# Jet-powered VTOL cargo drone

**Who and why**
Harbour and rescue services send small urgent loads to ships, rigs and cut-off sites. They want an unmanned jet aircraft that rises straight from a small pad, has no open propellers, and burns the diesel they already store.

**Goals**
- Carry 18 kg, attached under the belly at four M6 points. Any one point must hold the full load at 3 g.
- Fly 15 minutes with full load.
- Keep the body level while speeding up, cruising and braking, so that the load does not tip.
- Survive a fully loaded touchdown at 0.5 m/s.

**Size and mass**
- For the van rack: at most 1,300 mm long, 950 mm wide and 420 mm high, ready to fly.
- Empty mass at most 30 kg, for a two-person lift.

**Environment and safety**
- Works outdoors in rain, from concrete or steel pads with leaves and grit about.
- Ground crew can cut the engines by hand at the aircraft and by radio, even if the flight computer has failed.

**Service**
- Batteries, pumps and fuel filters come out with hand tools, leaving engines and tank in place.

**Volume, cost and maker**
- 25 aircraft a year.
- Works cost at most €45,000, engines included.
- Special tooling at most €8,000 for the whole aircraft.
- The maker is a small sheet-metal and machine shop with two fitters. It has no moulding or composite lay-up.

**Design reasoning**

## What must be lifted

I budget 23 kg empty, but the pieces add up to an estimated 26.4 kg, so I size for that. With 18 kg of cargo and 18 L of diesel (15 kg), take-off mass is about 60 kg, or 588 N.

A 205 N micro turbojet blows through a 57 mm bore. Turned downward through a 62 mm mouth it lifts 205 × (57/62)² = 173 N. Three give 519 N, which is too little. Four give 692 N, or 1.18 times the weight. Four corners also let throttle alone control height, roll and pitch.

Each engine burns 0.6 L/min at full thrust. Mean hover weight is 515 N, so 18 L lasts 18 / (4 × 0.6 × 515/692) = 10 minutes. Fifteen minutes would need about 29 L and a take-off weight of about 680 N, leaving almost no thrust for control. I keep 18 L and report the shortfall. With a parachute bringing the empty mass to 30 kg, mean hover weight is 550 N: 18 L lasts 9 minutes, and fifteen need about 31 L. Before release the shortfall must be closed with stronger engines and a tank of that size, still to be worked out against the size, 30 kg and €45,000 limits, unless the buyer accepts 9 minutes. The model still has the 205 N engines and the tank for 18 L, and lacks the parachute and its sensor.

## Which way the engines lie

| Layout | Result |
|---|---|
| Upright, jets down | The 283 mm engine takes most of the 420 mm height, and the body must tilt to move forward |
| Lengthwise, with swivelling elbows | Elbows turning about the engine axis swing the jets sideways, not aft |
| Whole engines swivelling | 1.7 kg turns at each corner, and fuel lines and wires must flex |
| **Across the body, with swivelling elbows** | Engines, hoses and wires stay fixed; only the nozzle and its linkage turn |

The engines lie in two pairs, intakes inward. The front nozzles work from 40° forward to 90° aft of straight down, the rear ones from 30° forward to 90° aft. Opposite swivel left and right gives yaw.

## Keeping the front jet off the rear nozzle

Front and rear mouths lie on one line, 389 mm from the centre. A 90° elbow swung fully aft would blow straight at the rear one. Staggering the pods sideways would need beams of two lengths. Instead the elbow turns only 72°, so every jet leans 18° outboard.

If the plume spreads 12° a side, its inner edge starts 358 mm out and has reached 358 + 822 × tan 6° = 444 mm at the rear axis. The rear elbow ends at 421 mm. The price is 173 × tan 18° = 56 N of side force per nozzle, which cancels left to right through the cross beams.

## The swivel, beside a 680 °C elbow

| | Needed | Available |
|---|---|---|
| Servo torque | about 1 N m (packing drag 0.3, the rest for inertia and friction) | 1.5 N m rated; peak 6 N m at 7.4 V, 7 N m with the pack full |
| Reduction | | 300:1 in the servo, then 1:1 |
| Bearing | 173 N across, 205 − 56 = 149 N along, 11 N m tilt | thin four-point ring, 5 kN |

The jet's line crosses the swivel axis, so thrust does not load the servo. Arm and lever are equal: 50 mm with a straight rod at the rear, 42 mm with an arched link in front. The arch clears the tailpipe. Screw heads stop the lever 14° or more before the linkage's dead points.

Elbow and bearing meet only through a hub with a 0.8 mm neck. I estimate 270 °C at the bearing, which is good for 350 °C. The carrier round it is 6061-T6, which weakens above about 150 °C, so its heat and strength are still to be worked out. A ceramic-fibre ring packs the gap to the fixed tailpipe.

## Carrying lift, cargo and landings

**Cross beams.** Two 16 × 25 mm bars run through the body at each end. A nozzle puts 173 × 0.256 − 56 × 0.048 = 41.6 N m on its pair at the side frame. The pocketed section has Z = 920 mm³, so each beam sees 23 MPa in flight. Landing at 5.9 g puts 5.9 × 588/4 = 867 N on each leg, 0.156 m outside the frame: 135 N m a pair. If a foot bears at its toe, the beam nearer mid-length takes 1.73 times that, or 254 MPa against a yield of 276. This sharing must be worked out before release, and the pockets made shallower if needed.

**Side frames.** These are 2 mm plates with a 65 mm waist. Flight bends each with 173 × 0.252 = 44 N m, or 34 MPa at the left plate's 26 mm switch hole. The gear is rigid, giving an estimated 0.72 mm per g, so touchdown at 0.5 m/s gives 0.5/√(9.81 × 0.00072) = 5.9 g and about 150 N m a frame. A long 2 × 65 mm strip with a free edge buckles near 0.85 × 0.92 × 69,000 × (2/65)² = 51 MPa, or 72 N m. A bonded and riveted 2 mm doubler therefore stiffens the top edge.

**Cargo beams.** The full load on one point at 3 g gives 531 × 86 × 176/262 = 30.7 N m. A 25 × 10 mm bar has Z = 250 mm³ beside the M10 thread: 123 MPa against a yield of 276.

## Made from flat stock

Moulded shells would suit the shape, but the tooling limit and the shop rule them out at 25 a year. The body is folded sheet. The tooling money goes to the elbows: their bend radius is 0.8 of the tube diameter and the bore tapers, so they cannot be bent from tube.

| Pieces | Material | Process | What it asks of the shape |
|---|---|---|---|
| Side frames, doublers, carriers, legs | 6061-T6 | laser, then drill or mill | flat plates |
| Pans, bulkheads, end frames, shelves | 5052-H32, 1 to 1.2 mm | laser, press brake | straight bends, inside radius equal to thickness |
| Covers | 5052-H32, 0.8 mm | laser, brake, powder coat | flat facets |
| Fuel trays | 5052-H32, 1.5 mm | laser | flat, edges broken |
| Tank | 5052-H32, 1.2 mm | laser, brake, TIG | two folded shells with flat ends |
| Cross and cargo beams | 6061-T6 bar | saw, mill or drill | constant outer section |
| Elbows | stainless 304, 1 mm | pressed halves, welded | split in the plane of the bend |
| Hubs; bearing sleeves | stainless 304; 430 | turning | round, with holes drilled in a jig |
| Link bushes | phosphor bronze | turning | parted from bar |

Engines, servos, bearings, pumps, valves, batteries and controllers are bought.

## Tank in the middle, electrics at the ends

The tank sits between the bulkheads at mid-length, so burning fuel hardly moves the balance. Its outlet is in a collector at the rear, where forward thrust drives the fuel; flaps hold it there in braking.

Each end bay has its pumps, valves and filters on a belly tray. A shelf separates them from the batteries and electrics above. Fuel hoses are 8 and 6 mm as far as the air traps and 4 mm after them. Looms pass through grommets in bulkheads and shelves, and none crosses a moving joint.

A stop switch on the left, a key switch on the right and a radio stop receiver are wired in series. Any one kills servos, engine controllers and pumps and lets the fuel valves shut, without the computer.

## Building and opening it

1. Bond the doublers; screw up side frames, pans and bulkheads; fit the cargo beams.
2. Lower in the tank; add firewalls, cross beams and end frames.
3. Fit the shelves from above and the fuel trays from below.
4. Slide in the engines, then fit servos, finished swivels, legs and skids.
5. Connect, bleed, set the nozzle zeros, and close the covers.

Seven screws let down a fuel tray. Six open a hatch, whose 130 × 160 mm way passes the 45 × 140 mm battery. A freed tray sinks 100 mm to the ground, so the hoses and leads that reach it from the hull are cut 110 mm longer than drawn, with the slack laid above the tray.

## Check against the brief

| Target | Verdict |
|---|---|
| 18 kg on four M6 points, any one at 3 g | Met for strength: 123 MPa in the cargo beam. In flight the load must be centred between the points |
| 15 minutes loaded | **Missed:** about 10, or 9 with a 3.6 kg parachute |
| Level body | To be tested; the nozzles swing both ways |
| Touchdown at 0.5 m/s | To be drop-tested; estimated buckling moment about 200 N m against 150; the cross beams' landing stress must be settled first |
| 1,300 × 950 × 420 mm | Met as drawn: 1,143 × 842 × 364, over screw heads and filler vent; room for the parachute and a larger tank is still to be found |
| 30 kg empty | 26.4 kg estimated without the parachute, stronger engines or larger tank, over my own budget; to be weighed |
| Diesel | Met: engines, pumps and valves are diesel types |
| Rain, leaves, grit | To be tested; 5.5 mm slotted screens, wire mesh at the engines, drains in the bays |
| Concrete or steel pads | Not shown: hot jets leave 122 mm above the pad. Its heating, and exhaust drawn back into the intakes, must be calculated, then tested |
| Engine cut by hand and radio | Provided; to be tested. The switches lie 324 mm along the body from the nearest nozzle axis, so they need a safe means of reach, such as a pull cord, not yet in the model |
| Service access | Provided, with the cargo off; letting the trays down on their hoses and leads is to be tried on the first aircraft |
| 25 a year, two fitters | To be proved on the first batch |
| Cost and tooling | Not costed; parts, labour and press tools must be priced before release. Served by folded sheet, flat plate and a single elbow shape |

Weak spots:
- Losing one engine loaded means losing the aircraft: 519 N against 588. Before release it needs a parachute that cuts the engines as it fires, proved by drop tests and sharing the 3.6 kg left below the 30 kg limit with any stronger engines and larger tank. At 3.6 kg it would cut lift from 1.18 to 1.11 times the weight. Wherever the aircraft flies too low for it to open, the ground or deck beneath must be clear of people.
- The gear has no spring, so 0.5 m/s is the limit. The solid legs weigh about 0.9 kg each.
- The cargo faces stand 97 mm above the ground; taller loads need a stand.
- The swivel has no brake, so a dead servo leaves its nozzle free, and no lead reports the nozzle's angle. The parachute's own sensor must therefore fire it when the aircraft tips, spins or falls out of control.
- Welded 304 can lose corrosion resistance at 680 °C, so elbows need regular inspection.
- At its aft stop the front link passes the tailpipe by an estimated 1.5 mm.
- Lift, the jet's lean and spread, and bearing temperature must be measured on a stand.

design.py (build123d, millimetres) builds the pieces and their assembly, and ends with product, the parts list, where each made piece names the folder of its shop programs. Its other words: bodies: what moves as one, the first standing still; joins: how the copies of a body hold; joints: a tree, each at 0 in the pose drawn; stops: copies that meet at the end of a range; loops: pins that close a linkage; cables: drawn only; order: each copy with the way it comes from, and how far; show: about six seconds of the product at work; set: formed after fitting; carries: the load of its use; yearly: how many are made in a year; spec: the ratings, loads, sizes and flows of such a product; drives: what moves each axis; tools: tool points with their payload; balances: it walks, flies, swims or balances. Part 1 of 3:

FILE: design.py
"""Jet-lift VTOL cargo drone: four fixed turbojets across the body, each blowing through a swivelling elbow.

The nose points to -x and the left side to -y. Airframe pieces are drawn about the aircraft's datum, as they
stand in its rear half; the front copies are turned half round. Pod pieces are drawn about the engine's axis,
with z outboard and y up.
"""
import math
from collections import defaultdict

from build123d import *


# ---------------------------------------------------------------- airframe
LENGTH = 570  # middle to nose and to tail
SIDE = 134  # centre line to the outer face of a side frame
BELLY, ROOF = 103, 340
FRAME_T, WEB_T, PAN_T, TRAY_T, COVER_T, SHIELD_T = 2, 1.2, 1, 1.5, 0.8, 0.8
INSIDE = SIDE - FRAME_T
FLOOR = BELLY + PAN_T
END_X = LENGTH - COVER_T  # outer face of an end frame
FRAME_TOP = [(290, 168), (325, 213), (392, 257), (495, 257), (568, 218)]  # waist, engine shoulder, end
DOUBLER, DOUBLER_NOTCH = (384, 15), 8  # inside each side frame, along the top of its waist
DOUBLER_Z = FRAME_TOP[0][1] - DOUBLER[1] / 2
RIVETS, RIVET_PITCH = 5, 92  # through each doubler, flush under the covers
RIVET_D, RIVET_L, RIVET_HOLE, RIVET_HEAD, RIVET_TAIL = 3, 8, 3.1, 5.2, (4.8, 1.5)
END_TOP = 213
PAN_LIP, PAN_SCREW_Z = 122, 114  # the pans' lips lie inside the frames
CENTRE_PAN_SCREWS, END_PAN_SCREWS = (-160, 0, 160), (314, 373, 530)
END_SCREWS = [(-52, 118), (52, 118)]  # y, z: end frame to pan
CORNER_SCREWS, CORNER_TOP_SCREW = [(556, 116), (556, 140)], (556, 205)  # x, z: side frame to end frame
BULKHEAD_X, BULKHEAD_TOP = 190, 324
BULKHEAD_SCREWS = [(177, 130), (177, 141)]
FIREWALL_TOP, FIREWALL_SCREWS = 283, [(333, 135), (333, 160)]
BULKHEAD_WINDOW, BULKHEAD_WINDOW_Z = (160, 38), 160  # below the shelf; above it the bulkhead shields the tank from the batteries
DUCT_Y, DUCT_Z = 106, 125  # ways for looms and hoses under the tank's chamfers
HOSE_WAY, LOOM_WAY = (38, 121), (94, 226)  # y, z of the firewall's grommets
LEAD_WAY = (372, 199)  # x, z of the servo lead's grommet
GROMMET_D, LEAD_GROMMET_D = 25, 14  # the leads' plugs pass these holes
DRAIN_X = 370  # lets rain and spilt fuel out of an intake bay
HARDPOINT_X, HARDPOINT_Y, HARDPOINT_D = 206, 45, 10
CARGO_BEAM, CARGO_TAP = (25, 2 * (INSIDE - PAN_T), 10), 11
CARGO_SCREW = (HARDPOINT_X, FLOOR + WEB_T + CARGO_BEAM[2] / 2)
CLEAR = {3: 3.4, 4: 4.5, 5: 5.5, 6: 6.6}  # ISO 273 medium
SUNK = {3: 6.72, 5: 11.2, 6: 13.44}  # ISO 10642 heads
FLOAT = {3: 4, 5: 6.6}  # where bends or welds lie between the holes
CLINCH = {3: 4.2, 4: 5.4, 5: 6.4}  # holes for self-clinching nuts and stand-offs
EDGE_BREAK = 0.3  # the programs take it off the open edges of legs, side frames, screens and trays
BRUSHED_BREAK = 0.2  # brushed off the cut edges of covers, hatches, pans, doublers and end frames

# ---------------------------------------------------------------- covers
NOSE_KNEE, NOSE_TOP = 145, 243
TAIL_KNEE, TAIL_TOP = 140, 228  # the slope runs on to the tail face
NOSE_SEAM, SEAM = 497, 1
HEM, NOSE_HEM = 147, 162
CUT_OUT = [(288, HEM), (323, 180), (344, 184), (394, 258)]  # the covers' edge round an engine
COVER_SCREWS = [(153, 156), (336, 202)]
ROOF_SCREW, FACE_SCREW = (178, 318), (119, 197)
FACE_SLOT, FACE_SLOT_Z = (20, 4), 175  # upright, under each face screw
SCREEN, WINDOW, SCREEN_SCREWS = (140, 244), (112, 216), (126, 115)  # intake screens
FRONT_SCREEN, REAR_SCREEN = 284, 305  # along the slopes
HATCH_X, HATCH, HATCH_WAY, HATCH_SCREWS = 267, (154, 184), (130, 160), (142, 86)  # over each equipment bay
HATCH_KEY = 15  # one screw stands so far out of its row: a hatch, and the compass on it, go on one way only
PUCKS = {-1: {"Satellite receiver": (-30, -50), "Aerial": (40, -50)}, 1: {"Stop receiver": (-30, -50)}}  # on the hatches
STRINGER, STRINGER_LEG, NOSE_STRINGER = (55, 300), 12, 365  # along the front slope, and across it under the nose cover
STRINGER_SCREW = (233, 6.5)  # along the slope from the knee, and under the skin
SWITCH_X, SOCKET_X, SWITCH_Z, SWITCH_SCREWS = 118, 85, 137, (65, 143)
MASTER_SWITCH, STATIC_PORT = (SWITCH_X, 135), (-SWITCH_X, 135)  # x, z on the right side

# ---------------------------------------------------------------- pods
ENGINE_X, ENGINE_Z = 442, 184
ENGINE_L, ENGINE_D, ENGINE_NOSE = 283, 112, 35  # ENGINE_NOSE: centre line to the starter
STRAP_AT, STRAP_HOLES, STRAP_T = 160, (180.4, 40), 2  # the engine's own mounting strap
ENGINE_HOLE = 118
BEAM_OFF, BEAM_W, BEAM_H, BEAM_END = 88, 16, 25, 297
BEAM_TOP = ENGINE_Z - STRAP_T / 2
BEAM_Z = BEAM_TOP - BEAM_H / 2
BEAM_POCKETS = [(3, 113), (127, 168), (182, 208), (222, 240)]
BEAM_FLANGE, BEAM_WEB, POCKET_R = 2.5, 2, 4.5
CLEAT_HOLE, CLEAT_LEG = 12, 21
BACK_T, CARRIER_T = 3, 8
CARRIER_FACE = BEAM_END + BACK_T + CARRIER_T
CARRIER_HALF = [(52, -64), (97, -40), (97, 26), (25, 57)]
UPPER_BOLT, LOWER_BOLT, LEG_SCREW = (85, 20), (85, -34), (42, -56)
BEAM_SCREW = (BEAM_OFF, BEAM_Z - ENGINE_Z)
RETAINER_SCREW = (27, 49.5)  # clamps the back plate where the lift levers the bearing against it
STOP_SCREW, STOP_HEAD = (56, 0), 7  # clamps it too, and its head stops the lever
SLOT_R, SLOT_W, SLOT_ARCS = 56, 4, [(12, 30), (138, 30), (190, 32), (318, 32)]  # heat breaks: start, sweep
DASH = (67, -14, 12)  # straight heat breaks: x, y, length
# Thin-section four-point bearing, 3.5 inch bore. Its width of 6.35 -0.12 is drawn at the least, so both rings are always nipped
BEARING_D, BEARING_OD, BEARING_B, RACE_GAP = 88.9, 101.6, 6.23, 3.7
LIP_D, SHOULDER_D, SEAT_LEAD, SEAT_DEPTH = 98, 92.6, 0.4, BEARING_B - 0.04
TAILPIPE_D, JET_GAP, RING_D = 58, 2.5, 98
THROAT_D = TAILPIPE_D + 2 * JET_GAP
LEVER_AT, LEVER_T, LEVER_D, LEVER_BORE, LEVER_REACH = 293, 3, 94, 66, 57.5
NIP, JOURNAL_PLAY, HOT_PLAY = 0.1, 0.06, 0.4  # the lever clamps the bearing, not the sleeve; the hub's foot grows in the sleeve
SLEEVE_AT, SLEEVE_FLANGE = LEVER_AT + LEVER_T + NIP, 1.5
HUB_AT, HUB_FOOT_D, HUB_FOOT_T, HUB_WALL = SLEEVE_AT + SLEEVE_FLANGE, 84, 4, 0.8
HUB_SCREWS, HUB_PCD, DOWEL, KEY_PIN = 7, 77, (3, 8), (2, 4)
PACKING_D, PACKING_L, PACKING_SQUEEZE, HUB_LIP_T = 70, 20, 1, 1.5  # squeezed by a seventh, the packing drags with 0.3 N m
ELBOW_AT = LEVER_AT + LEVER_T + PACKING_L + HUB_LIP_T
ELBOW_STRAIGHT, ELBOW_REACH, ELBOW_T = 9.5, 62, 1  # ELBOW_REACH: from the bend's start to the mouth, both along the swivel's axis and off it
JET_CANT = 18  # the jets lean outboard, so that a front one swung aft passes outside the rear elbow, carrier and leg
ELBOW_TURN = math.radians(90 - JET_CANT)
ELBOW_R = ELBOW_REACH * (1 - 1 / math.tan(ELBOW_TURN)) / math.tan(ELBOW_TURN / 2)
SOCKET_L, COLLAR_D, KEY_AT, KEY_NOTCH = 4.5, 76, 2, (2.2, 3.5)  # the elbow's socket on the hub
ELBOW_IN, ELBOW_OUT = 72, 64
ROOT_GAP = 0.14  # between the elbow's halves, filled by the weld
# Servo arm and nozzle lever are equal, a parallelogram. In front they stay behind the carrier, and an arched link clears the tailpipe
# At the rear a straight rod joins them
ARM, SERVO_X, SERVO_UP = {-1: 42, 1: 50}, {-1: 76, 1: 86}, 10
LEVER_UPRIGHT = 25  # nozzle angle at which the lever stands upright
ROD_AT, ROD_D, ROD_L, ROD_END_H = 285, 3, 60, 21
LINK_W, LINK_T, LINK_RISE, LINK_BORE = 12, 4, 16, 5
BUSH_COLLAR, BUSH_L, BUSH_BORE, BUSH_LEAD, BUSH_PLAY = (9, 2.4), 6.9, 3.1, 0.2, 0.05
SPACER_D, SPACERS, WASHER_T = 8, {"Short spacer": 2, "Spacer": 3, "Long spacer": 5}, {3: 0.5, 5: 1}
SERVO_FACE, SERVO_PLATE_T, ARM_FACE = 275, 5, 7  # ARM_FACE: from the servo to the arm's pin boss
SERVO_W, SERVO_L, SERVO_H, SERVO_SOCKET = 20, 40, 36, 12  # standard servo case
SERVO_HOLES = [(0, -9), (22, -27)]  # up from the output, outboard from the top face
SERVO_BEAM_SCREWS = (246, 266)
NOZZLE_POSE = {-1: -38, 1: 32}  # degrees aft of straight down, front and rear
NOZZLE_RANGE = {-1: (-40, 90), 1: (-30, 90)}  # from braking to full forward thrust
NOZZLE_STOPS = {-1: (-43, 93), 1: (-32, 93)}  # 14 degrees or more short of the linkage's dead points

# ---------------------------------------------------------------- legs and skids
LEG_T, LEG_HALF, LEG_KNEE, HEEL_X, TOE_X = 15, 93, 118, 408, 200
LEG_SLOT_X, LEG_SLOT_Z, LEG_SLOT_L, LEG_SLOT_H, LEG_SLOT_RAKE = 298, 24, 102, 18, 19
LEG_SLOT_STEP = (39, 37)
SKID_L, SKID_H, SKID_W, SKID_T, SKID_PLAY = 452, 25, 15, 2, 0.2
SKID_SCREW_X, SKID_SCREW_PITCH = 213, 10

# ---------------------------------------------------------------- tank and equipment bays
TANK_L, TANK_W, TANK_FLAT = 185, 128, 70  # half sizes; 18.6 L
TANK_LOW, TANK_SEAM, TANK_TOP, TANK_BEVEL = 108, 185, 325, 20  # the bevels keep the hood 13 mm from the cover's screws
BAFFLE_X, COLLECTOR_X = -35, 125  # forward thrust drives the fuel aft into the collector, and flaps keep it there in braking
FLAPS, FLAP_WAY = [(s * 40, 121) for s in (-1, 1)], (30, 16)  # y, z and size
TANK_CHINE = TANK_LOW + TANK_W - TANK_FLAT
TANK_BOLT, BOSS_D, BOSS_SPIGOT = (90, 230), 16, 14
BOSS_H = BULKHEAD_X - TANK_L
PORT_D, PORT_SPIGOT = 20, 18
OUTLET_Z, OUTLET_D, OUTLET_SPIGOT = 125, 27, 24  # in the middle of the rear end
DRAIN, PROBE = (100, 45), (0, 64)  # x, y in the tank's floor and roof
PUSH_IN = {6: (12.8, 14, 21), 8: (15, 15, 23.5)}  # by tube: the fitting's body, height to the tube, and reach
VALVE_COIL, VALVE_OUTLET = (21, 22, 38), (25, 22)  # the tank valve's coil: place, diameter, height; its outlet: place, reach
NECK_D, NECK_BORE, NECK_THREAD, FILLER_D, FILLER_PCD, FILLER_SCREWS = 66, 59.5, 52, 104, 88, 12
NECK_H, FILLER_HOLE = ROOF - COVER_T - TANK_TOP, 72
STRAINER_Y, STRAINER_Z, STRAINER_ENDS, STRAINER_D = -104, 86, (-28, 168), 30
STRAINER_IN, STRAINER_OUT, STRAINER_SLOT = 135, 10, (52, 18)  # its ports, whose fittings pass slots in the pan
STRAINER_EARS, EAR_SPAN, EAR_T = (50, 95), 40, 3
STANDOFF_H, PILLAR_H = 8, 75
SHELF_Z = BELLY + STANDOFF_H + PILLAR_H
SHELF_TOP, SHELF_X, SHELF_Y, SHELF_LIP = SHELF_Z + WEB_T, (194.5, 342), 130, 9
SHELF_WAY = (211, DUCT_Y)  # its grommets
PILLARS = [(x, y) for x in (242, 331) for y in (-121, 121)]
TRAY_Z, TRAY_X, TRAY_Y = BELLY - TRAY_T, (217, 362), 126
TRAY_WAY_X, TRAY_WAY_Y = (221, 337), 111  # the pan's opening over it
TRAY_FIXINGS = [(356, 0), *[(x, y) for x in (228, 300, 356) for y in (-118, 118)]]
FUEL_H = HOSE_WAY[1] - BELLY  # the fuel ports' height over the tray
# Units on each half of a fuel tray: x, y, half length over the ports, places of the screws along it
FUEL_UNITS = {"Fuel pump": (275, 60, 32, (-14, 14)), "Ball valve": (301, 41, 13, (-8, 8)), "Fuel filter": (301, 69, 15, ()), "Solenoid pair": (327, 72, 20, (-9, 9))}
VALVES = [(FUEL_UNITS["Ball valve"][0], s * FUEL_UNITS["Ball valve"][1]) for s in (-1, 1)]  # shut for storage, from under the belly
TRAP, TRAP_X, TRAP_SCREWS, TRAP_REACH, TRAP_INLET = (34, 150, 56), 242, (-50, 50), 81, (-48, 63)  # TRAP_INLET: y, z of its mouth
RANGEFINDER, RANGEFINDER_X, RANGEFINDER_SCREWS, TRAY_DRAIN_X = (34, 18, 16), 277, (-13, 13), 320
PACK, PACK_X, PACK_STRAPS = (45, 140, 25), 224.5, (-40, 40)  # engine battery
SMALL_PACK, SMALL_PACK_AT = (70, 40, 20), (295, 51)
STRAP_W, STRAP_SLOT, BATTERY_PAD = 16, 3, (38, 66, 2)
ECU, ECU_AT, ECU_SCREWS = (65, 38, 18), (292, 94), (-22, 22)
RELAY, RELAY_AT, RELAY_SCREWS = (30, 20, 16), (239, 84), (-9, 9)
COMPUTER, COMPUTER_AT, COMPUTER_FEET, DAMPER_H = (46, 44, 16), (295, -28), (56, 36), 8
RADIO, RADIO_AT, RADIO_SCREWS = (50, 30, 14), (295, 35), (-16, 16)
BOARD, BOARD_AT, BOARD_HOLES, BOARD_T = (80, 100), (295, -23), (72, 92), 1.6
BOARD_Z = SHELF_Z + STANDOFF_H
# Middles of the power board's sockets, on the board
SOCKETS = {"battery": (-22, 43), "stop": (-33, 34), "remote": (-34, 18), "master": (-34, 1), "backup": (-34, -15), "computer": (-8.25, -42), "valve": (33, -22),
           **{f"servo {k}": (33, 34 - 14 * k) for k in range(4)}, **{f"engine {k}": (-7, 22 - 9 * k) for k in range(4)}}
# Bought electrics: each one's case, and the keyed, latching sockets on its top
PLUG = (6, 10, 3)
CASES = {"Engine battery": (PACK, {"power -1": (0, -56), "power 1": (0, 56), "charge": (0, -14), "backup": (0, 14)}),
         "Avionics battery": (SMALL_PACK, {"power": (-24, 8), "charge": (24, 8)}),
         "Engine controller": (ECU, {"power": (-6, -9), "link": (10, -9), "pump": (-14, 9), "valves": (2, 9), "engine": (24, 0)}),
         "Engine relay": (RELAY, {"in": (-10, 0), "run": (0, 0), "out": (10, 0)}),
         "Flight computer": (COMPUTER, {"link": (-14, -10), "static": (0, -10), "satellite": (14, -10), "level": (-14, 10), "range": (0, 10), "radio": (14, 10)}),
         "Radio": (RADIO, {"link": (14, 0), "aerial": (-14, 0)}), "Rangefinder": (RANGEFINDER, {"link": (0, 0)})}

X, Y, Z = Vector(1, 0, 0), Vector(0, 1, 0), Vector(0, 0, 1)
UPWARD = (Align.CENTER, Align.CENTER, Align.MIN)
DOWNWARD = (Align.CENTER, Align.CENTER, Align.MAX)
BOTH = (-1, 1)
NOSE_ANGLE = math.atan2(ROOF - NOSE_TOP, LENGTH - NOSE_KNEE)
TAIL_ANGLE = math.atan2(ROOF - TAIL_TOP, LENGTH - TAIL_KNEE)
NOSE_SLOPE = Plane((-NOSE_KNEE, 0, ROOF), (-math.cos(NOSE_ANGLE), 0, -math.sin(NOSE_ANGLE)), (-math.sin(NOSE_ANGLE), 0, math.cos(NOSE_ANGLE)))
TAIL_SLOPE = Plane((TAIL_KNEE, 0, ROOF), (math.cos(TAIL_ANGLE), 0, -math.sin(TAIL_ANGLE)), (math.sin(TAIL_ANGLE), 0, math.cos(TAIL_ANGLE)))
HATCH_PLANES = {end: slope.location * Pos((HATCH_X - abs(slope.origin.X)) / abs(slope.x_dir.X), 0) for end, slope in ((-1, NOSE_SLOPE), (1, TAIL_SLOPE))}
FIREWALL_X = ENGINE_X - BEAM_OFF - BEAM_W / 2
BEAMS_X = (ENGINE_X - BEAM_OFF, ENGINE_X + BEAM_OFF)
HARDPOINTS = [(HARDPOINT_X, s * HARDPOINT_Y) for s in BOTH]
CLEAT_SCREWS = [(x, BEAM_TOP - BEAM_H - CLEAT_HOLE) for x in BEAMS_X]


# ================================================================ drawing aids
def outline(*corners):
    """A face through corners (x, y) or (x, y, radius)."""
    points, edges, ends = [Vector(c[0], c[1]) for c in corners], [], []
    for k, (p, corner) in enumerate(zip(points, corners)):
        back, on = (points[k - 1] - p).normalized(), (points[(k + 1) % len(points)] - p).normalized()
        half, radius = math.radians(back.get_angle(on)) / 2, corner[2] if len(corner) > 2 else 0
        reach = radius / math.tan(half)
        ends.append((p + back * reach, p + (back + on).normalized() * (radius / math.sin(half) - radius) if radius else None, p + on * reach))
    for k, (start, middle, end) in enumerate(ends):
        edges.append(Edge.make_line(ends[k - 1][2], start))
        if middle is not None:
            edges.append(Edge.make_three_point_arc(start, middle, end))
    return Face(Wire(edges))


def strip(t, *points):
    """The section of bent sheet: the points run along one face, the metal lies on their left, inside radii are t."""
    p = [Vector(*q) for q in points]
    left = [Z.cross((b - a).normalized()) for a, b in zip(p, p[1:])]
    near, far = [points[0]], [(p[0] + left[0] * t).to_tuple()[:2]]
    for corner, a, b in zip(p[1:], left, left[1:]):
        convex, other = a.cross(b).Z > 0, corner + (a + b) * (t / (1 + a.dot(b)))
        near.append((corner.X, corner.Y, 2 * t if convex else t))
        far.append((other.X, other.Y, t if convex else 2 * t))
    return outline(*near, points[-1], (p[-1] + left[-1] * t).to_tuple()[:2], *far[::-1])


def mirrored(half):
    """The corners of a symmetric outline, from those of its +x half."""
    return [*half, *[(-c[0], *c[1:]) for c in half[::-1]]]


def band(ends, half):
    """A rounded rectangle between two places along x, as wide to each side."""
    return outline((ends[0], -half, 4), (ends[1], -half, 4), (ends[1], half, 4), (ends[0], half, 4))


def grid(length, width, middle=(0, 0)):
    return [(middle[0] + a * length / 2, middle[1] + b * width / 2) for a in BOTH for b in BOTH]


def circle(diameter, count, start=0):
    return [(diameter / 2 * math.cos(a), diameter / 2 * math.sin(a)) for a in (math.radians(start + 360 * k / count) for k in range(count))]


def at(point, way, x=None):
    """A place whose z points that way."""
    return Location(Plane(point, x, way) if x is not None else Plane(point, z_dir=way))


def plan(z=0):
    return Plane.XY.offset(z)


def side(y=0):
    return Plane.XZ.offset(-y)


def across(x=0):
    return Plane.YZ.offset(x)


def holes(plane, diameter, points, depth=3):
    """Holes square to a plane, to that depth on both sides of it."""
    with Locations(*[plane.location * Pos(*p) for p in points]):
        Hole(diameter / 2, depth)


def brushed(blank):
    """A thin sheet piece with its cut edges broken. Holes for screws and clinch nuts, and the nooks of the bend reliefs, stay square."""
    with BuildPart() as piece:
        add(blank)
        normals = defaultdict(list)
        for face in piece.faces():
            for edge in face.edges():
                normals[edge].append(face.normal_at(edge @ 0.5))
        square = [edge for edge, (first, *others) in normals.items() if any(abs(first.dot(other)) < 0.5 for other in others)]
        chamfer([edge for edge in square if edge.length > max(CLEAR.values()) * (math.pi if edge.is_closed else 1)], BRUSHED_BREAK)
    return piece.part


def nose_roof(x):
    return ROOF - (-x - NOSE_KNEE) * math.tan(NOSE_ANGLE)


def tail_point(along, under):
    p = TAIL_SLOPE.from_local_coords((along, 0, -under))
    return p.X, p.Z


SCREEN_HOLES, HATCH_HOLES = ([(a * pitch / 2, b * half if b else key * (a > 0)) for a in BOTH for b in (-1, 0, 1)]
                             for (pitch, half), key in ((SCREEN_SCREWS, 0), (HATCH_SCREWS, HATCH_KEY)))
STRAINER_SCREWS = [(x, STRAINER_Y + s * EAR_SPAN / 2) for x in STRAINER_EARS for s in BOTH]
HUB_HOLES, LEVER_HOLES = (circle(HUB_PCD, HUB_SCREWS, 90 - turn) for turn in (0, LEVER_UPRIGHT))
HUB_DOWEL, LEVER_DOWEL = (circle(HUB_PCD, 1, 270 - turn) for turn in (0, LEVER_UPRIGHT))  # between two screws, on the outlet's side
FILLER_HOLES = circle(FILLER_PCD, FILLER_SCREWS, 15)
SKID_HOLES = grid(2 * SKID_SCREW_X, SKID_SCREW_PITCH)
RIVET_HOLES = [((k - (RIVETS - 1) / 2) * RIVET_PITCH, DOUBLER_Z) for k in range(RIVETS)]


# ================================================================ frame
def side_frame_plate():
    with BuildPart() as frame:
        with BuildSketch():
            add(outline(*mirrored([(FRAME_TOP[-1][0], BELLY, 1), *[(*c, 4) for c in FRAME_TOP[::-1]]])))
            with Locations(*mirrored([(ENGINE_X, ENGINE_Z)])):
                Circle(ENGINE_HOLE / 2, mode=Mode.SUBTRACT)
            with Locations(*mirrored([(x, BEAM_TOP) for x in BEAMS_X])):  # the frame hangs on the beams by these windows' top edges
                Rectangle(BEAM_W + 0.6, BEAM_H + 0.6, align=(Align.CENTER, Align.MAX), mode=Mode.SUBTRACT)
        extrude(amount=FRAME_T)
        pans = [(x, PAN_SCREW_Z) for x in CENTRE_PAN_SCREWS] + mirrored([(x, PAN_SCREW_Z) for x in END_PAN_SCREWS])
        holes(plan(), CLEAR[4], pans + mirrored([*CORNER_SCREWS, *BULKHEAD_SCREWS, *FIREWALL_SCREWS, *CLEAT_SCREWS, CARGO_SCREW]))
        holes(plan(), CLEAR[3], mirrored([CORNER_TOP_SCREW]))
        holes(plan(), CLINCH[3], mirrored(COVER_SCREWS))
        holes(plan(), LEAD_GROMMET_D, mirrored([LEAD_WAY]))
    return frame.part


def side_frame_right_blank():
    with BuildPart() as frame:
        add(side_frame_plate())
        holes(plan(), 19.2, [MASTER_SWITCH])
        holes(plan(), 12.2, [STATIC_PORT])
    return frame.part


def make_side_frame_right():
    with BuildPart() as frame:
        add(side_frame_right_blank())
        with Locations(*[at((*p, 0), -Z) for p in RIVET_HOLES]):
            CounterSinkHole(RIVET_HOLE / 2, RIVET_HEAD / 2, FRAME_T, 90)
    return frame.part


def side_frame_left_blank():
    with BuildPart() as frame:
        add(side_frame_plate())
        holes(plan(), 26, [(SWITCH_X, SWITCH_Z)])
        holes(plan(), CLEAR[3], [(x, SWITCH_Z) for x in SWITCH_SCREWS])
        with BuildSketch():
            with Locations((SOCKET_X, SWITCH_Z)):
                RectangleRounded(19, 17, 2)
        extrude(amount=FRAME_T, mode=Mode.SUBTRACT)
    return frame.part


def make_side_frame_left():
    with BuildPart() as frame:
        add(side_frame_left_blank())
        with Locations(*[at((*p, FRAME_T), Z) for p in RIVET_HOLES]):
            CounterSinkHole(RIVET_HOLE / 2, RIVET_HEAD / 2, FRAME_T, 90)
    return frame.part


def frame_doubler_blank():  # keeps the waist's free edge from buckling in a loaded landing
    with BuildPart() as doubler:
        with BuildSketch():
            with Locations((0, DOUBLER_Z)):
                RectangleRounded(*DOUBLER, 3)
            nut_x, nut_z = COVER_SCREWS[0]
            with Locations(*mirrored([(nut_x, nut_z - DOUBLER_NOTCH / 2)])):  # round the covers' clinch nuts
                SlotCenterToCenter(DOUBLER_NOTCH, DOUBLER_NOTCH, rotation=90, mode=Mode.SUBTRACT)
        extrude(amount=FRAME_T)
        holes(plan(), RIVET_HOLE, RIVET_HOLES)
    return doubler.part


def make_frame_doubler():
    return brushed(frame_doubler_blank())


def make_switch_plate():
    with BuildPart() as plate:
        with BuildSketch():
            with Locations((sum(SWITCH_SCREWS) / 2, SWITCH_Z)):
                RectangleRounded(90, 28, 6)
        extrude(amount=WEB_T)
        holes(plan(), 19.2, [(SWITCH_X, SWITCH_Z)])
        holes(plan(), 12.2, [(SOCKET_X, SWITCH_Z)])
        holes(plan(), CLINCH[3], [(x, SWITCH_Z) for x in SWITCH_SCREWS])
    return plate.part


def end_frame_blank():
    flange = END_X - 25
    with BuildPart() as frame:
        extrude(plan(BELLY) * strip(WEB_T, (flange, -INSIDE), (END_X, -INSIDE), (END_X, INSIDE), (flange, INSIDE)), END_TOP - BELLY, Z)
        holes(across(END_X), CLEAR[4], END_SCREWS)
        holes(across(END_X), CLINCH[3], mirrored([FACE_SCREW]))
        for s in BOTH:
            holes(side(s * INSIDE), CLINCH[4], CORNER_SCREWS)
            holes(side(s * INSIDE), CLINCH[3], [CORNER_TOP_SCREW])
    return frame.part


def make_end_frame():
    return brushed(end_frame_blank())


def make_bulkhead():
    back = BULKHEAD_X + WEB_T
    with BuildPart() as bulkhead:
        extrude(across(BULKHEAD_X) * outline(*mirrored([(INSIDE - 4, FLOOR + 4, 3), (INSIDE - 4, BULKHEAD_TOP)])), WEB_T, X)
        for edge, low, high in ((INSIDE, PAN_LIP + 1, 149), (SIDE, BULKHEAD_TOP - 14, BULKHEAD_TOP)):  # flanges for frame and cover
            extrude(plan(low) * strip(WEB_T, (back - 23, -edge), (back, -edge), (back, edge), (back - 23, edge)), high - low, Z)
        extrude(side(-70) * strip(WEB_T, (BULKHEAD_X, FLOOR + 20), (BULKHEAD_X, FLOOR), (BULKHEAD_X + 27, FLOOR)), 140, Y)
        with BuildSketch(across(BULKHEAD_X)):
            with Locations((0, BULKHEAD_WINDOW_Z)):
                RectangleRounded(*BULKHEAD_WINDOW, 12)
            with Locations(*mirrored([(PROBE[1], BULKHEAD_TOP)])):  # for the level sender's lead
                Circle(7)
        extrude(amount=WEB_T, mode=Mode.SUBTRACT)
        holes(across(BULKHEAD_X), GROMMET_D, mirrored([(DUCT_Y, DUCT_Z)]))
        holes(across(BULKHEAD_X), PORT_D - 2, [(0, OUTLET_Z)])
        holes(across(BULKHEAD_X), FLOAT[5], mirrored([TANK_BOLT]))
        holes(plan(FLOOR), HARDPOINT_D + 0.5, HARDPOINTS)
        for s in BOTH:
            holes(side(s * INSIDE), CLINCH[4], BULKHEAD_SCREWS)
            holes(side(s * SIDE), CLINCH[3], [ROOF_SCREW])
    return bulkhead.part


def make_firewall():  # keeps loose things from the intakes; the air drawn over its top cools the equipment bay
    with BuildPart() as wall:
        extrude(across(FIREWALL_X) * outline(*mirrored([(INSIDE - 4, FLOOR + 0.5, 3), (INSIDE - 4, FIREWALL_TOP, 6)])), WEB_T, -X)
        flange = FIREWALL_X - 22
        extrude(plan(PAN_LIP + 2) * strip(WEB_T, (flange, -INSIDE), (FIREWALL_X, -INSIDE), (FIREWALL_X, INSIDE), (flange, INSIDE)), 46, Z)
        holes(across(FIREWALL_X), GROMMET_D, mirrored([HOSE_WAY, LOOM_WAY]))
        for s in BOTH:
            holes(side(s * INSIDE), CLINCH[4], FIREWALL_SCREWS)
    return wall.part


def pan_section():
    return strip(PAN_T, (-INSIDE, PAN_LIP), (-INSIDE, BELLY), (INSIDE, BELLY), (INSIDE, PAN_LIP))


def centre_pan_blank():
    with BuildPart() as pan:
        extrude(across() * pan_section(), BULKHEAD_X - 0.2, X, both=True)
        for s in BOTH:
            holes(side(s * INSIDE), CLINCH[4], [(x, PAN_SCREW_Z) for x in CENTRE_PAN_SCREWS])
        holes(plan(BELLY), PORT_D + 4, [DRAIN])
        holes(plan(BELLY), CLINCH[4], STRAINER_SCREWS)
        with BuildSketch(plan(BELLY)):
            with Locations((STRAINER_IN, STRAINER_Y), (STRAINER_OUT, STRAINER_Y)):
                RectangleRounded(*STRAINER_SLOT, 4)
        extrude(amount=PAN_T, mode=Mode.SUBTRACT)
    return pan.part


def make_centre_pan():
    return brushed(centre_pan_blank())


def end_pan_blank():
    start, end = BULKHEAD_X + 0.2, END_X - WEB_T
    with BuildPart() as pan:
        extrude(across(start) * pan_section(), end - 27 - start, X)
        extrude(plan(BELLY) * outline((start, -128), (end - 4, -128, 3), (end - 4, 128, 3), (start, 128)), PAN_T, Z)
        extrude(side(-70) * strip(PAN_T, (end - 20, BELLY), (end, BELLY), (end, 127)), 140, Y)
        for s in BOTH:
            holes(side(s * INSIDE), CLINCH[4], [(x, PAN_SCREW_Z) for x in END_PAN_SCREWS])
            holes(side(s * INSIDE), CLEAR[4], [CARGO_SCREW])
        holes(across(end), CLINCH[4], END_SCREWS)
        holes(plan(BELLY), CLINCH[3], PILLARS)
        holes(plan(BELLY), HARDPOINT_D + 0.5, HARDPOINTS)
        holes(plan(BELLY), CLINCH[4], TRAY_FIXINGS)
        holes(plan(BELLY), 8, [(DRAIN_X, 0)])
        extrude(plan(BELLY) * band(TRAY_WAY_X, TRAY_WAY_Y), PAN_T, Z, mode=Mode.SUBTRACT)
    return pan.part


def make_end_pan():
    return brushed(end_pan_blank())


def make_cleat():
    with BuildPart() as cleat:
        extrude(across() * strip(FRAME_T, (0, -CLEAT_LEG), (0, 0), (-CLEAT_LEG, 0)), BEAM_W / 2, X, both=True)
        holes(plan(), CLINCH[4], [(0, -CLEAT_HOLE)])
        holes(side(), CLINCH[4], [(0, -CLEAT_HOLE)])
    return cleat.part


BEAM_STRAP_HOLES = [(BEAM_OFF - STRAP_HOLES[0] / 2, s * (ENGINE_NOSE + STRAP_AT + d * STRAP_HOLES[1] / 2)) for s in BOTH for d in BOTH]
BEAM_CLEAT_HOLES = [(0, s * (INSIDE - CLEAT_HOLE)) for s in BOTH]
BEAM_SERVO_HOLES = mirrored([(y, 0) for y in SERVO_BEAM_SCREWS])
BEAM_STRAP_TAP, BEAM_END_TAP = 12, 17


def make_cross_beam():
    """Runs right through the body and carries one side of two engines; its pockets face them."""
    with BuildPart() as beam:
        Box(BEAM_W, 2 * BEAM_END, BEAM_H)
        with BuildSketch(across(BEAM_W / 2)):
            for start, end in BEAM_POCKETS:
                with Locations(*mirrored([((start + end) / 2, 0)])):
                    RectangleRounded(end - start, BEAM_H - 2 * BEAM_FLANGE, POCKET_R)
        extrude(amount=BEAM_WEB - BEAM_W, mode=Mode.SUBTRACT)
        holes(plan(), CLEAR[4], BEAM_CLEAT_HOLES, BEAM_H)
        holes(plan(BEAM_H / 2), 4, BEAM_STRAP_HOLES, BEAM_STRAP_TAP)
        holes(plan(BEAM_H / 2), 3.3, BEAM_STRAP_HOLES, BEAM_STRAP_TAP + 2.5)
        holes(across(), 4, BEAM_SERVO_HOLES, BEAM_W)
        for s in BOTH:
            holes(side(s * BEAM_END), 6, [(0, 0)], BEAM_END_TAP)
            holes(side(s * BEAM_END), 5, [(0, 0)], BEAM_END_TAP + 3)
    return beam.part


def make_cargo_beam():
    """Lies on the bulkhead's foot and leads the cargo's weight into the side frames"""
    with BuildPart() as beam:
        Box(*CARGO_BEAM)
        holes(plan(), HARDPOINT_D, [(0, y) for _, y in HARDPOINTS], CARGO_BEAM[2])  # M10 x 1
        for s in BOTH:
            holes(side(s * CARGO_BEAM[1] / 2), 4, [(0, 0)], CARGO_TAP)
            holes(side(s * CARGO_BEAM[1] / 2), 3.3, [(0, 0)], CARGO_TAP + 2)
    return beam.part


HARDPOINT_L, HARDPOINT_PINS, PIN_HOLE = 12, circle(15, 2), 2.5
HARDPOINT_HEAD, HARDPOINT_RELIEF = [(9.5, -6), (10, -5.5), (10, 0)], (4.2, 2)  # the cargo seats 2 mm below the drain plug and the screws
HARDPOINT_TIP = [(HARDPOINT_D / 2, HARDPOINT_L - 0.7), (HARDPOINT_D / 2 - 0.7, HARDPOINT_L)]


def make_hardpoint():
    """A steel bush for an M6 cargo bolt or eye, screwed into the cargo beam with a pin spanner"""
    shank = [(HARDPOINT_RELIEF[0], 0), HARDPOINT_RELIEF, (HARDPOINT_D / 2, HARDPOINT_RELIEF[1]), *HARDPOINT_TIP]
    with BuildPart() as bush:
        revolve(side() * outline((3, HARDPOINT_HEAD[0][1]), *HARDPOINT_HEAD, *shank, (3, HARDPOINT_L)), Axis.Z)
        holes(plan(), PIN_HOLE, HARDPOINT_PINS, -HARDPOINT_HEAD[0][1])
    return bush.part


# ================================================================ legs and skids
def on_leg(x, z, *radius):
    return ENGINE_X - x, z - ENGINE_Z, *radius


LEG_TENON_HOLES = [on_leg(x, SKID_H / 2 + y) for x, y in SKID_HOLES if x > 0]
LEG_SHOULDER = SKID_L / 2 + SKID_PLAY


def make_leg():
    """Front left and rear right; the outer face lies on z = 0."""
    top, outer, inner = BEAM_TOP - BEAM_H, ENGINE_X + LEG_HALF, ENGINE_X - LEG_HALF
    shoulder, low, high = LEG_SHOULDER, SKID_T + SKID_PLAY, SKID_H - SKID_T - SKID_PLAY
    corners = [(outer, top), (outer, LEG_KNEE, 6), (HEEL_X, 0, 6), (shoulder, 0), (shoulder, low), (TOE_X, low, 1), (TOE_X, high, 1), (shoulder, high),
               (shoulder, SKID_H), (253, SKID_H, 10), (inner, LEG_KNEE + 2, 10), (inner, top),
               (ENGINE_X - 72, top), (ENGINE_X - 56, top - 20, 8), (ENGINE_X + 56, top - 20, 8), (ENGINE_X + 72, top)]
    with BuildPart() as leg:
        extrude(outline(*[on_leg(*c) for c in corners]), LEG_T, -Z)
        Cylinder(LEVER_D / 2 + 5, LEG_T, align=DOWNWARD, mode=Mode.SUBTRACT)  # room for the lever
        for k in range(3):
            x, z = LEG_SLOT_X + k * LEG_SLOT_STEP[0], LEG_SLOT_Z + k * LEG_SLOT_STEP[1]
            slot = [(x, z), (x + LEG_SLOT_L, z), (x + LEG_SLOT_L + LEG_SLOT_RAKE, z + LEG_SLOT_H), (x + LEG_SLOT_RAKE, z + LEG_SLOT_H)]
            extrude(outline(*[on_leg(*c, 1.5) for c in slot]), LEG_T, -Z, mode=Mode.SUBTRACT)
        tenon = [(shoulder, -1), (TOE_X - 1, -1), (TOE_X - 1, SKID_H + 1), (shoulder, SKID_H + 1)]
        extrude(outline(*[on_leg(*c) for c in tenon]), SKID_T, -Z, mode=Mode.SUBTRACT)  # the skid lies flush
        holes(plan(), CLEAR[5], mirrored([LOWER_BOLT]), LEG_T)
        holes(plan(), 5, mirrored([LEG_SCREW]), LEG_T)
        holes(plan(), 4, LEG_TENON_HOLES, LEG_T)
    return leg.part


def make_mirrored_leg():
    """Front right and rear left."""
    with BuildPart() as leg:
        add(make_leg())
        mirror(about=Plane.YZ, mode=Mode.REPLACE)
    return leg.part


def make_skid():
    with BuildPart() as skid:
        Box(SKID_L, SKID_H, SKID_W, align=UPWARD)
        with Locations((0, 0, SKID_T)):
            Box(SKID_L, SKID_H - 2 * SKID_T, SKID_W, align=UPWARD, mode=Mode.SUBTRACT)
        holes(plan(), CLEAR[4], SKID_HOLES)
    return skid.part


# ================================================================ nozzle swivel
def carrier_plate(thickness, upper):
    with BuildPart() as plate:
        with BuildSketch():
            add(outline(*mirrored([(*c, 5) for c in CARRIER_HALF])))
            Circle(LIP_D / 2, mode=Mode.SUBTRACT)
            for start, sweep in SLOT_ARCS:
                SlotArc(Edge.make_circle(SLOT_R, start_angle=start, end_angle=start + sweep), SLOT_W, mode=Mode.SUBTRACT)
            with Locations(*mirrored([DASH[:2]])):
                SlotOverall(DASH[2], SLOT_W, mode=Mode.SUBTRACT)
        extrude(amount=thickness)
        holes(plan(), upper, mirrored([UPPER_BOLT]), thickness)
        holes(plan(), CLEAR[5], mirrored([LOWER_BOLT, LEG_SCREW]), thickness)
        holes(plan(), CLEAR[6], mirrored([BEAM_SCREW]), thickness)
    return plate.part


def back_plate_blank():
    with BuildPart() as plate:
        add(carrier_plate(BACK_T, CLINCH[5]))
        holes(plan(), CLEAR[4], mirrored([STOP_SCREW]), BACK_T)
    return plate.part


def make_back_plate():  # retains the bearing's outer ring
    with BuildPart() as plate:
        add(back_plate_blank())
        with Locations(*[at((*p, 0), -Z) for p in mirrored([RETAINER_SCREW])]):
            CounterSinkHole(CLEAR[3] / 2, SUNK[3] / 2, BACK_T, 90)
    return plate.part


def make_carrier():
    with BuildPart() as carrier:
        add(carrier_plate(CARRIER_T, CLEAR[5]))
        Cylinder(BEARING_OD / 2, SEAT_DEPTH, align=UPWARD, mode=Mode.SUBTRACT)  # H7 seat
        Cone(BEARING_OD / 2 + SEAT_LEAD, BEARING_OD / 2, SEAT_LEAD, align=UPWARD, mode=Mode.SUBTRACT)
        holes(plan(), 3, mirrored([RETAINER_SCREW]), CARRIER_T)
        holes(plan(), 4, mirrored([STOP_SCREW]), CARRIER_T)
        for size, place in ((6, BEAM_SCREW), (5, LEG_SCREW)):
            with Locations(*[(*p, CARRIER_T) for p in mirrored([place])]):
                CounterSinkHole(CLEAR[size] / 2, SUNK[size] / 2, CARRIER_T, 90)
    return carrier.part


SLEEVE_SEAT, SLEEVE_RING, SLEEVE_L = (z - SLEEVE_AT for z in (BEAM_END + BACK_T + BEARING_B, CARRIER_FACE + 1, CARRIER_FACE + 3))
JOURNAL_R, SLEEVE_R, SLEEVE_WAY = (BEARING_D - JOURNAL_PLAY) / 2, (HUB_FOOT_D + HOT_PLAY) / 2, (PACKING_D + HOT_PLAY) / 2
SLEEVE_OUTSIDE = [(JOURNAL_R - 0.5, 0), (JOURNAL_R, 0.5), (JOURNAL_R, SLEEVE_SEAT), (SHOULDER_D / 2, SLEEVE_SEAT), (SHOULDER_D / 2, SLEEVE_RING),
                  (RING_D / 2, SLEEVE_RING), (RING_D / 2, SLEEVE_L)]
SLEEVE_INSIDE = [(SLEEVE_R + 0.5, SLEEVE_L), (SLEEVE_R, SLEEVE_L - 0.5), (SLEEVE_R, SLEEVE_FLANGE), (SLEEVE_WAY, SLEEVE_FLANGE), (SLEEVE_WAY, 0)]


def make_bearing_sleeve():
    """Carries the 3.5 inch bearing's inner ring and, being ferritic, grows as that does. It meets the hub only at the cool foot, and its
    outer ring sheds heat. With the elbow at 680 C the inner ring stays near 270 C, and the races lose 0.15 of their 0.25 mm of play."""
    with BuildPart() as body:
        revolve(side() * outline(*SLEEVE_OUTSIDE, *SLEEVE_INSIDE), Axis.Z)
        holes(plan(), CLEAR[3], HUB_HOLES + HUB_DOWEL, SLEEVE_FLANGE)
    return body.part


HUB_SOCKET, HUB_NECK_R, SOCKET_R = ELBOW_AT - HUB_AT, PACKING_D / 2 + HUB_WALL, ELBOW_IN / 2 + 0.3
HUB_LIP, HUB_L = HUB_SOCKET - HUB_LIP_T, HUB_SOCKET + SOCKET_L
HUB_FOOT = [(HUB_FOOT_D / 2 - 0.3, 0), (HUB_FOOT_D / 2, 0.3), (HUB_FOOT_D / 2, HUB_FOOT_T)]
HUB_NECK = [(HUB_NECK_R, HUB_FOOT_T), (HUB_NECK_R, HUB_LIP), (COLLAR_D / 2, HUB_LIP), (COLLAR_D / 2, HUB_L)]
HUB_MOUTH = [(SOCKET_R + 0.5, HUB_L), (SOCKET_R, HUB_L - 0.5), (SOCKET_R, HUB_SOCKET), (THROAT_D / 2, HUB_SOCKET)]
HUB_GLAND = [(THROAT_D / 2, HUB_LIP), (PACKING_D / 2, HUB_LIP), (PACKING_D / 2, 0.5), (PACKING_D / 2 + 0.5, 0)]


def make_nozzle_hub():
    """Its long thin neck is the heat break between elbow and bearing, and holds the packing that seals it on the tailpipe"""
    with BuildPart() as hub:
        revolve(side() * outline(*HUB_FOOT, *HUB_NECK, *HUB_MOUTH, *HUB_GLAND), Axis.Z)
        holes(plan(), 3, HUB_HOLES, HUB_FOOT_T)
        holes(plan(), DOWEL[0], HUB_DOWEL, HUB_FOOT_T)  # reamed
        holes(side(-COLLAR_D / 2), KEY_PIN[0], [(0, HUB_SOCKET + KEY_AT)])  # reamed
    return hub.part


ELBOW_MOUTH = Plane((0, -ELBOW_REACH, ELBOW_STRAIGHT + ELBOW_REACH), X, -Y)

JET_WAY = Vector(0, -math.sin(ELBOW_TURN), math.cos(ELBOW_TURN))


def elbow_stations(count=7):
    """Planes across the bend, each with the tube's outer radius there."""
    turns = [k / (count - 1) for k in range(count)]
    return [(Plane((0, -ELBOW_R * (1 - math.cos(a)), ELBOW_STRAIGHT + ELBOW_R * math.sin(a)), X, (0, -math.sin(a), math.cos(a))),
             (ELBOW_IN + (ELBOW_OUT - ELBOW_IN) * f) / 2) for f in turns for a in [f * ELBOW_TURN]]


def half_ring(r):
    x, inner = ROOT_GAP / 2, r - ELBOW_T
    return Face(Wire([Edge.make_three_point_arc((x, -r), (r, 0), (x, r)), Edge.make_line((x, r), (x, inner)),
                      Edge.make_three_point_arc((x, inner), (inner, 0), (x, -inner)), Edge.make_line((x, -inner), (x, -r))]))


def make_elbow_half():
    """Narrows through the bend; a straight spout then aims the jet, and ends in a mouth parallel to the swivel's axis."""
    bend = [plane * half_ring(r) for plane, r in elbow_stations()]
    with BuildPart() as half:
        loft(bend)
        loft([bend[-1], ELBOW_MOUTH * half_ring(ELBOW_OUT / 2)])
        extrude(half_ring(ELBOW_IN / 2), ELBOW_STRAIGHT, Z)
        with Locations((0, -ELBOW_IN / 2, 0)):  # notch for the hub's key pin
            Box(KEY_NOTCH[0], 4 * ELBOW_T, KEY_NOTCH[1], align=UPWARD, mode=Mode.SUBTRACT)
    return half.part


def make_mirrored_elbow_half():
    with BuildPart() as half:
        add(make_elbow_half())
        mirror(about=Plane.YZ, mode=Mode.REPLACE)
    return half.part


SPACER_L, SPACER_BORE = BEAM_END + BACK_T - LEVER_AT - LEVER_T, BEARING_D + 0.1


def make_spacer_ring():
    with BuildPart() as ring:
        Cylinder(SHOULDER_D / 2, SPACER_L, align=UPWARD)
        Hole(SPACER_BORE / 2, SPACER_L)
    return ring.part


def nozzle_lever(end):
    """Lies either way up, for left and right. The flanks of its nose meet the heads of the stop screws"""
    forward, aft = (90 - abs(stop - LEVER_UPRIGHT) - math.degrees(math.asin(STOP_HEAD / 2 / STOP_SCREW[0])) for stop in NOZZLE_STOPS[end])
    with BuildPart() as lever:
        with BuildSketch():
            add(outline((0, 0), *circle(4 * LEVER_REACH, 1, 90 - aft), *circle(4 * LEVER_REACH, 1, 90 + forward)))
            Circle(LEVER_REACH, mode=Mode.INTERSECT)
            Circle(LEVER_D / 2)
            Circle(LEVER_BORE / 2, mode=Mode.SUBTRACT)
        extrude(amount=LEVER_T)
        holes(plan(), 3, [(0, ARM[end])], LEVER_T)
        holes(plan(), CLEAR[3], LEVER_HOLES, LEVER_T)
        holes(plan(), DOWEL[0] + 0.1, LEVER_DOWEL, LEVER_T)
    return lever.part


def make_nozzle_lever():
    return nozzle_lever(1)


def make_short_nozzle_lever():
    return nozzle_lever(-1)


def make_push_rod():
    with BuildPart() as rod:
        Cylinder(ROD_D / 2, ROD_L)
        chamfer(rod.edges().filter_by(GeomType.CIRCLE), 0.3)
    return rod.part


LINK_PINS = [(0, 0), (math.hypot(SERVO_X[-1], SERVO_UP), 0)]


def make_arched_link():
    with BuildPart() as link:
        with BuildSketch():
            SlotArc(Edge.make_three_point_arc(LINK_PINS[0], (LINK_PINS[1][0] / 2, LINK_RISE), LINK_PINS[1]), LINK_W)
        extrude(amount=LINK_T)
        holes(plan(), LINK_BORE, LINK_PINS, LINK_T)  # reamed
    return link.part


def make_link_bush():
    """Clamped by its bolt; the link runs dry on it, between collar and washer"""
    with BuildPart() as bush:
        Cylinder((LINK_BORE - BUSH_PLAY) / 2, BUSH_L, align=UPWARD)
        chamfer(bush.edges().sort_by(Axis.Z)[-1], BUSH_LEAD)
        Cylinder(BUSH_COLLAR[0] / 2, BUSH_COLLAR[1], align=UPWARD)
        Hole(BUSH_BORE / 2, BUSH_L)
    return bush.part


def on_servo(up, out):
    return SERVO_FACE + out, SERVO_UP + up


SERVO_TOP, SERVO_ROOT, PACKER_T = SERVO_UP + SERVO_L - 8, SERVO_FACE - SERVO_H, SERVO_X[1] - SERVO_X[-1]


def make_servo_plate():
    """x runs outboard from the centre line, y up from the engine's axis."""
    low = BEAM_Z - ENGINE_Z - 10
    with BuildPart() as plate:
        extrude(outline((SERVO_ROOT - 3, low, 3), (SERVO_FACE, low, 3), (SERVO_FACE, SERVO_TOP, 3), (SERVO_ROOT, SERVO_TOP, 3), (SERVO_ROOT - 3, 0, 10)), SERVO_PLATE_T, Z)
        holes(plan(), CLEAR[4], [(y, BEAM_Z - ENGINE_Z) for y in SERVO_BEAM_SCREWS], SERVO_PLATE_T)
        holes(plan(), CLEAR[3], [on_servo(*p) for p in SERVO_HOLES], SERVO_PLATE_T)
    return plate.part


def make_servo_packer():  # sets a front servo nearer to its engine
    with BuildPart() as packer:
        extrude(outline((SERVO_ROOT, 0, 3), (SERVO_FACE, 0, 3), (SERVO_FACE, SERVO_TOP - 3, 3), (SERVO_ROOT, SERVO_TOP - 3, 3)), PACKER_T, Z)
        holes(plan(), CLEAR[3], [on_servo(*p) for p in SERVO_HOLES], PACKER_T)
    return packer.part


def make_heat_shield():
    with BuildPart() as shield:
        with BuildSketch():
            with Locations(on_servo(SERVO_L / 2 - 9, -SERVO_H / 2 - 2)):
                RectangleRounded(SERVO_H + 4, SERVO_L + 2, 4)
        extrude(amount=SHIELD_T)
        holes(plan(), CLEAR[3], [on_servo(*p) for p in SERVO_HOLES])
    return shield.part


# ================================================================ covers
SKIN = SIDE + COVER_T
SKIN_FLAT = SKIN - 2 * COVER_T  # where the covers' bends begin
STRINGER_HOLE = tuple(NOSE_SLOPE.from_local_coords((STRINGER_SCREW[0], 0, -COVER_T - STRINGER_SCREW[1])).dot(way) for way in (-X, Z))


def intake_window(slope, along):
    with BuildSketch() as window:
        with Locations((along, 0)):
            RectangleRounded(*WINDOW, 6)
            with Locations(*SCREEN_HOLES):
                Circle(CLEAR[3] / 2)
    return slope * window.sketch


def hatch_way(end):
    with BuildSketch() as way:
        RectangleRounded(*HATCH_WAY, 12)
        with Locations(*HATCH_HOLES):
            Circle(CLINCH[3] / 2)
    return HATCH_PLANES[end] * way.sketch


def main_cover_blank():
    """Roof, front slope and both sides are folded from one sheet; two stringers tie the slope to the sides."""
    rear, knee, tip = TAIL_KNEE - SEAM / 2, 4 - NOSE_KNEE, -478
    shoulder = ROOF - 2 * COVER_T
    panel = outline((rear, HEM), (rear, shoulder), (knee - 10, shoulder), (tip, nose_roof(tip) - 0.3), (tip, CUT_OUT[-1][1]), *[(-x, z, 3) for x, z in CUT_OUT[::-1]])
    with BuildPart() as cover:
        extrude(across(knee) * strip(COVER_T, (SKIN, ROOF - 10), (SKIN, ROOF), (-SKIN, ROOF), (-SKIN, ROOF - 10)), rear - knee, X)
        edge = SEAM / 2 - NOSE_SEAM
        extrude(side() * strip(COVER_T, (knee + 6, ROOF), (-NOSE_KNEE, ROOF), (edge, nose_roof(edge))), SKIN_FLAT, Y, both=True)
        for s in BOTH:
            extrude(side(s * SIDE) * panel, COVER_T, Y * s)
            holes(side(s * SIDE), FLOAT[3], [(-x, z) for x, z in COVER_SCREWS + [ROOF_SCREW, STRINGER_HOLE]])
        holes(side(-SIDE), 28, [(SWITCH_X, SWITCH_Z)])
        holes(plan(ROOF), FILLER_HOLE, [(0, 0)])
        holes(plan(ROOF), FLOAT[3], FILLER_HOLES)
        extrude(hatch_way(-1), 2, both=True, mode=Mode.SUBTRACT)
        extrude(intake_window(NOSE_SLOPE, FRONT_SCREEN), 2, both=True, mode=Mode.SUBTRACT)
    return cover.part


def make_main_cover():
    return brushed(main_cover_blank())


def nose_cover_blank():  # its top is welded to its cheeks; these two seams are drawn open
    edge, corner, low = -NOSE_SEAM - SEAM / 2, 2 * COVER_T - LENGTH, NOSE_TOP - 4
    beam = -BEAMS_X[1] - BEAM_W / 2 - 2
    cheek = outline((corner, NOSE_HEM), (beam, NOSE_HEM, 2), (beam, 188, 3), (edge, CUT_OUT[-1][1] - 1), (edge, nose_roof(edge) - 0.3), (corner, nose_roof(corner) - 0.3))
    with BuildPart() as nose:
        extrude(plan(NOSE_HEM) * strip(COVER_T, (10 - LENGTH, SKIN), (-LENGTH, SKIN), (-LENGTH, -SKIN), (10 - LENGTH, -SKIN)), low - NOSE_HEM, Z)
        extrude(side() * strip(COVER_T, (edge, nose_roof(edge)), (-LENGTH, NOSE_TOP), (-LENGTH, low - 10)), SKIN_FLAT, Y, both=True)
        extrude(across(-LENGTH) * outline(*mirrored([(53, 131, 3), (88, NOSE_HEM), (88, low - 20)])), COVER_T, X)
        holes(across(-LENGTH), FLOAT[3], mirrored([FACE_SCREW]))
        with BuildSketch(across(-LENGTH)):
            with Locations(*mirrored([(FACE_SCREW[0], FACE_SLOT_Z)])):
                SlotOverall(*FACE_SLOT, rotation=90)
        extrude(amount=COVER_T, mode=Mode.SUBTRACT)
        for s in BOTH:
            extrude(side(s * SIDE) * cheek, COVER_T, Y * s)
            holes(side(s * SIDE), FLOAT[3], [(-CORNER_TOP_SCREW[0], CORNER_TOP_SCREW[1])])
    return nose.part


def make_nose_cover():
    return brushed(nose_cover_blank())


def tail_cover_blank():
    start, end, lip = SEAM + 0.4, 302, 3
    front, back = tail_point(start, lip), tail_point(end, lip)
    panel = outline(front, back, (back[0], CUT_OUT[-1][1]), *[(x, z, 3) for x, z in CUT_OUT[::-1]], (front[0], HEM))
    with BuildPart() as tail:
        extrude(TAIL_SLOPE * (across(start) * strip(COVER_T, (SKIN, -lip), (SKIN, 0), (-SKIN, 0), (-SKIN, -lip))), end - start, TAIL_SLOPE.x_dir)
        extrude(side() * strip(COVER_T, (LENGTH, NOSE_HEM), (LENGTH, TAIL_TOP), tail_point(end - 10, 0)), INSIDE - 1, Y, both=True)
        for s in BOTH:
            extrude(side(s * SIDE) * panel, COVER_T, Y * s)
            holes(side(s * SIDE), FLOAT[3], COVER_SCREWS)
        holes(across(LENGTH), FLOAT[3], mirrored([FACE_SCREW]))
        extrude(hatch_way(1), 2, both=True, mode=Mode.SUBTRACT)
        extrude(intake_window(TAIL_SLOPE, REAR_SCREEN), 2, both=True, mode=Mode.SUBTRACT)
    return tail.part


def make_tail_cover():
    return brushed(tail_cover_blank())


def make_stringer():
    with BuildPart() as stringer:
        extrude(across() * strip(COVER_T, (0, -STRINGER_LEG), (0, 0), (-STRINGER_LEG, 0)), (STRINGER[1] - STRINGER[0]) / 2, X, both=True)
        holes(side(), CLINCH[3], mirrored([(STRINGER_SCREW[0] - sum(STRINGER) / 2, -STRINGER_SCREW[1])]))  # one for each hand
    return stringer.part


def hatch_blank(end):  # batteries, fuses and plugs are reached through it
    with BuildPart() as lid:
        with BuildSketch():
            RectangleRounded(*HATCH, 6)
        extrude(amount=COVER_T)
        holes(plan(), CLEAR[3], HATCH_HOLES)
        holes(plan(), 12.4, PUCKS[end].values())
    return lid.part


def make_rear_hatch():
    return brushed(hatch_blank(1))


def make_front_hatch():
    return brushed(hatch_blank(-1))


def make_intake_screen():  # 180 cm2 open; it keeps off hands, leaves and twigs, the engines' own guards the grit
    with BuildPart() as screen:
        with BuildSketch():
            RectangleRounded(*SCREEN, 6)
            with GridLocations(7, 43, 16, 5):
                Rectangle(5.5, 41, mode=Mode.SUBTRACT)
        extrude(amount=TRAY_T)
        holes(plan(), CLEAR[3], SCREEN_HOLES)
    return screen.part


# ================================================================ tank
def make_tank_tub():
    with BuildPart() as tub:
        section = strip(WEB_T, (-TANK_W, TANK_SEAM), (-TANK_W, TANK_CHINE), (-TANK_FLAT, TANK_LOW), (TANK_FLAT, TANK_LOW), (TANK_W, TANK_CHINE), (TANK_W, TANK_SEAM))
        extrude(across() * section, TANK_L, X, both=True)
        holes(plan(TANK_LOW), PORT_SPIGOT + 0.2, [DRAIN])
    return tub.part


def make_tank_hood():
    with BuildPart() as hood:
        section = strip(WEB_T, *mirrored([(TANK_W, TANK_SEAM), (TANK_W, TANK_TOP - TANK_BEVEL), (TANK_W - TANK_BEVEL, TANK_TOP)]))
        extrude(across() * section, TANK_L, X, both=True)
        holes(plan(TANK_TOP), NECK_D + 0.2, [(0, 0)])
        holes(plan(TANK_TOP), PORT_SPIGOT + 0.2, [PROBE])
    return hood.part


def tank_section():
    """The tank's inside, less the gap for the weld."""
    gap = WEB_T + 0.1
    mitre = gap * math.tan(math.radians(22.5))
    return outline(*mirrored([(TANK_FLAT - mitre, TANK_LOW + gap, 2), (TANK_W - gap, TANK_CHINE + mitre, 2),
                              (TANK_W - gap, TANK_TOP - TANK_BEVEL - mitre, 2), (TANK_W - TANK_BEVEL - mitre, TANK_TOP - gap, 2)]))


def make_tank_front_end():
    with BuildPart() as end:
        extrude(tank_section(), WEB_T, Z)
        holes(plan(), BOSS_SPIGOT + 0.2, mirrored([TANK_BOLT]))
    return end.part


def make_tank_rear_end():
    with BuildPart() as end:
        add(make_tank_front_end())
        holes(plan(), OUTLET_SPIGOT + 0.2, [(0, OUTLET_Z)])
    return end.part


def tank_wall(*rows):
    """A wall across the tank, with rows of holes at these heights; air passes over it."""
    with BuildPart() as wall:
        extrude(tank_section(), WEB_T, Z)
        with BuildSketch():
            with Locations(*[(0, z) for z in rows]):
                with GridLocations(58, 0, 4, 1):
                    Circle(22)
            with Locations((0, TANK_TOP)):
                RectangleRounded(200, 70, 15)
        extrude(amount=WEB_T, mode=Mode.SUBTRACT)
    return wall.part
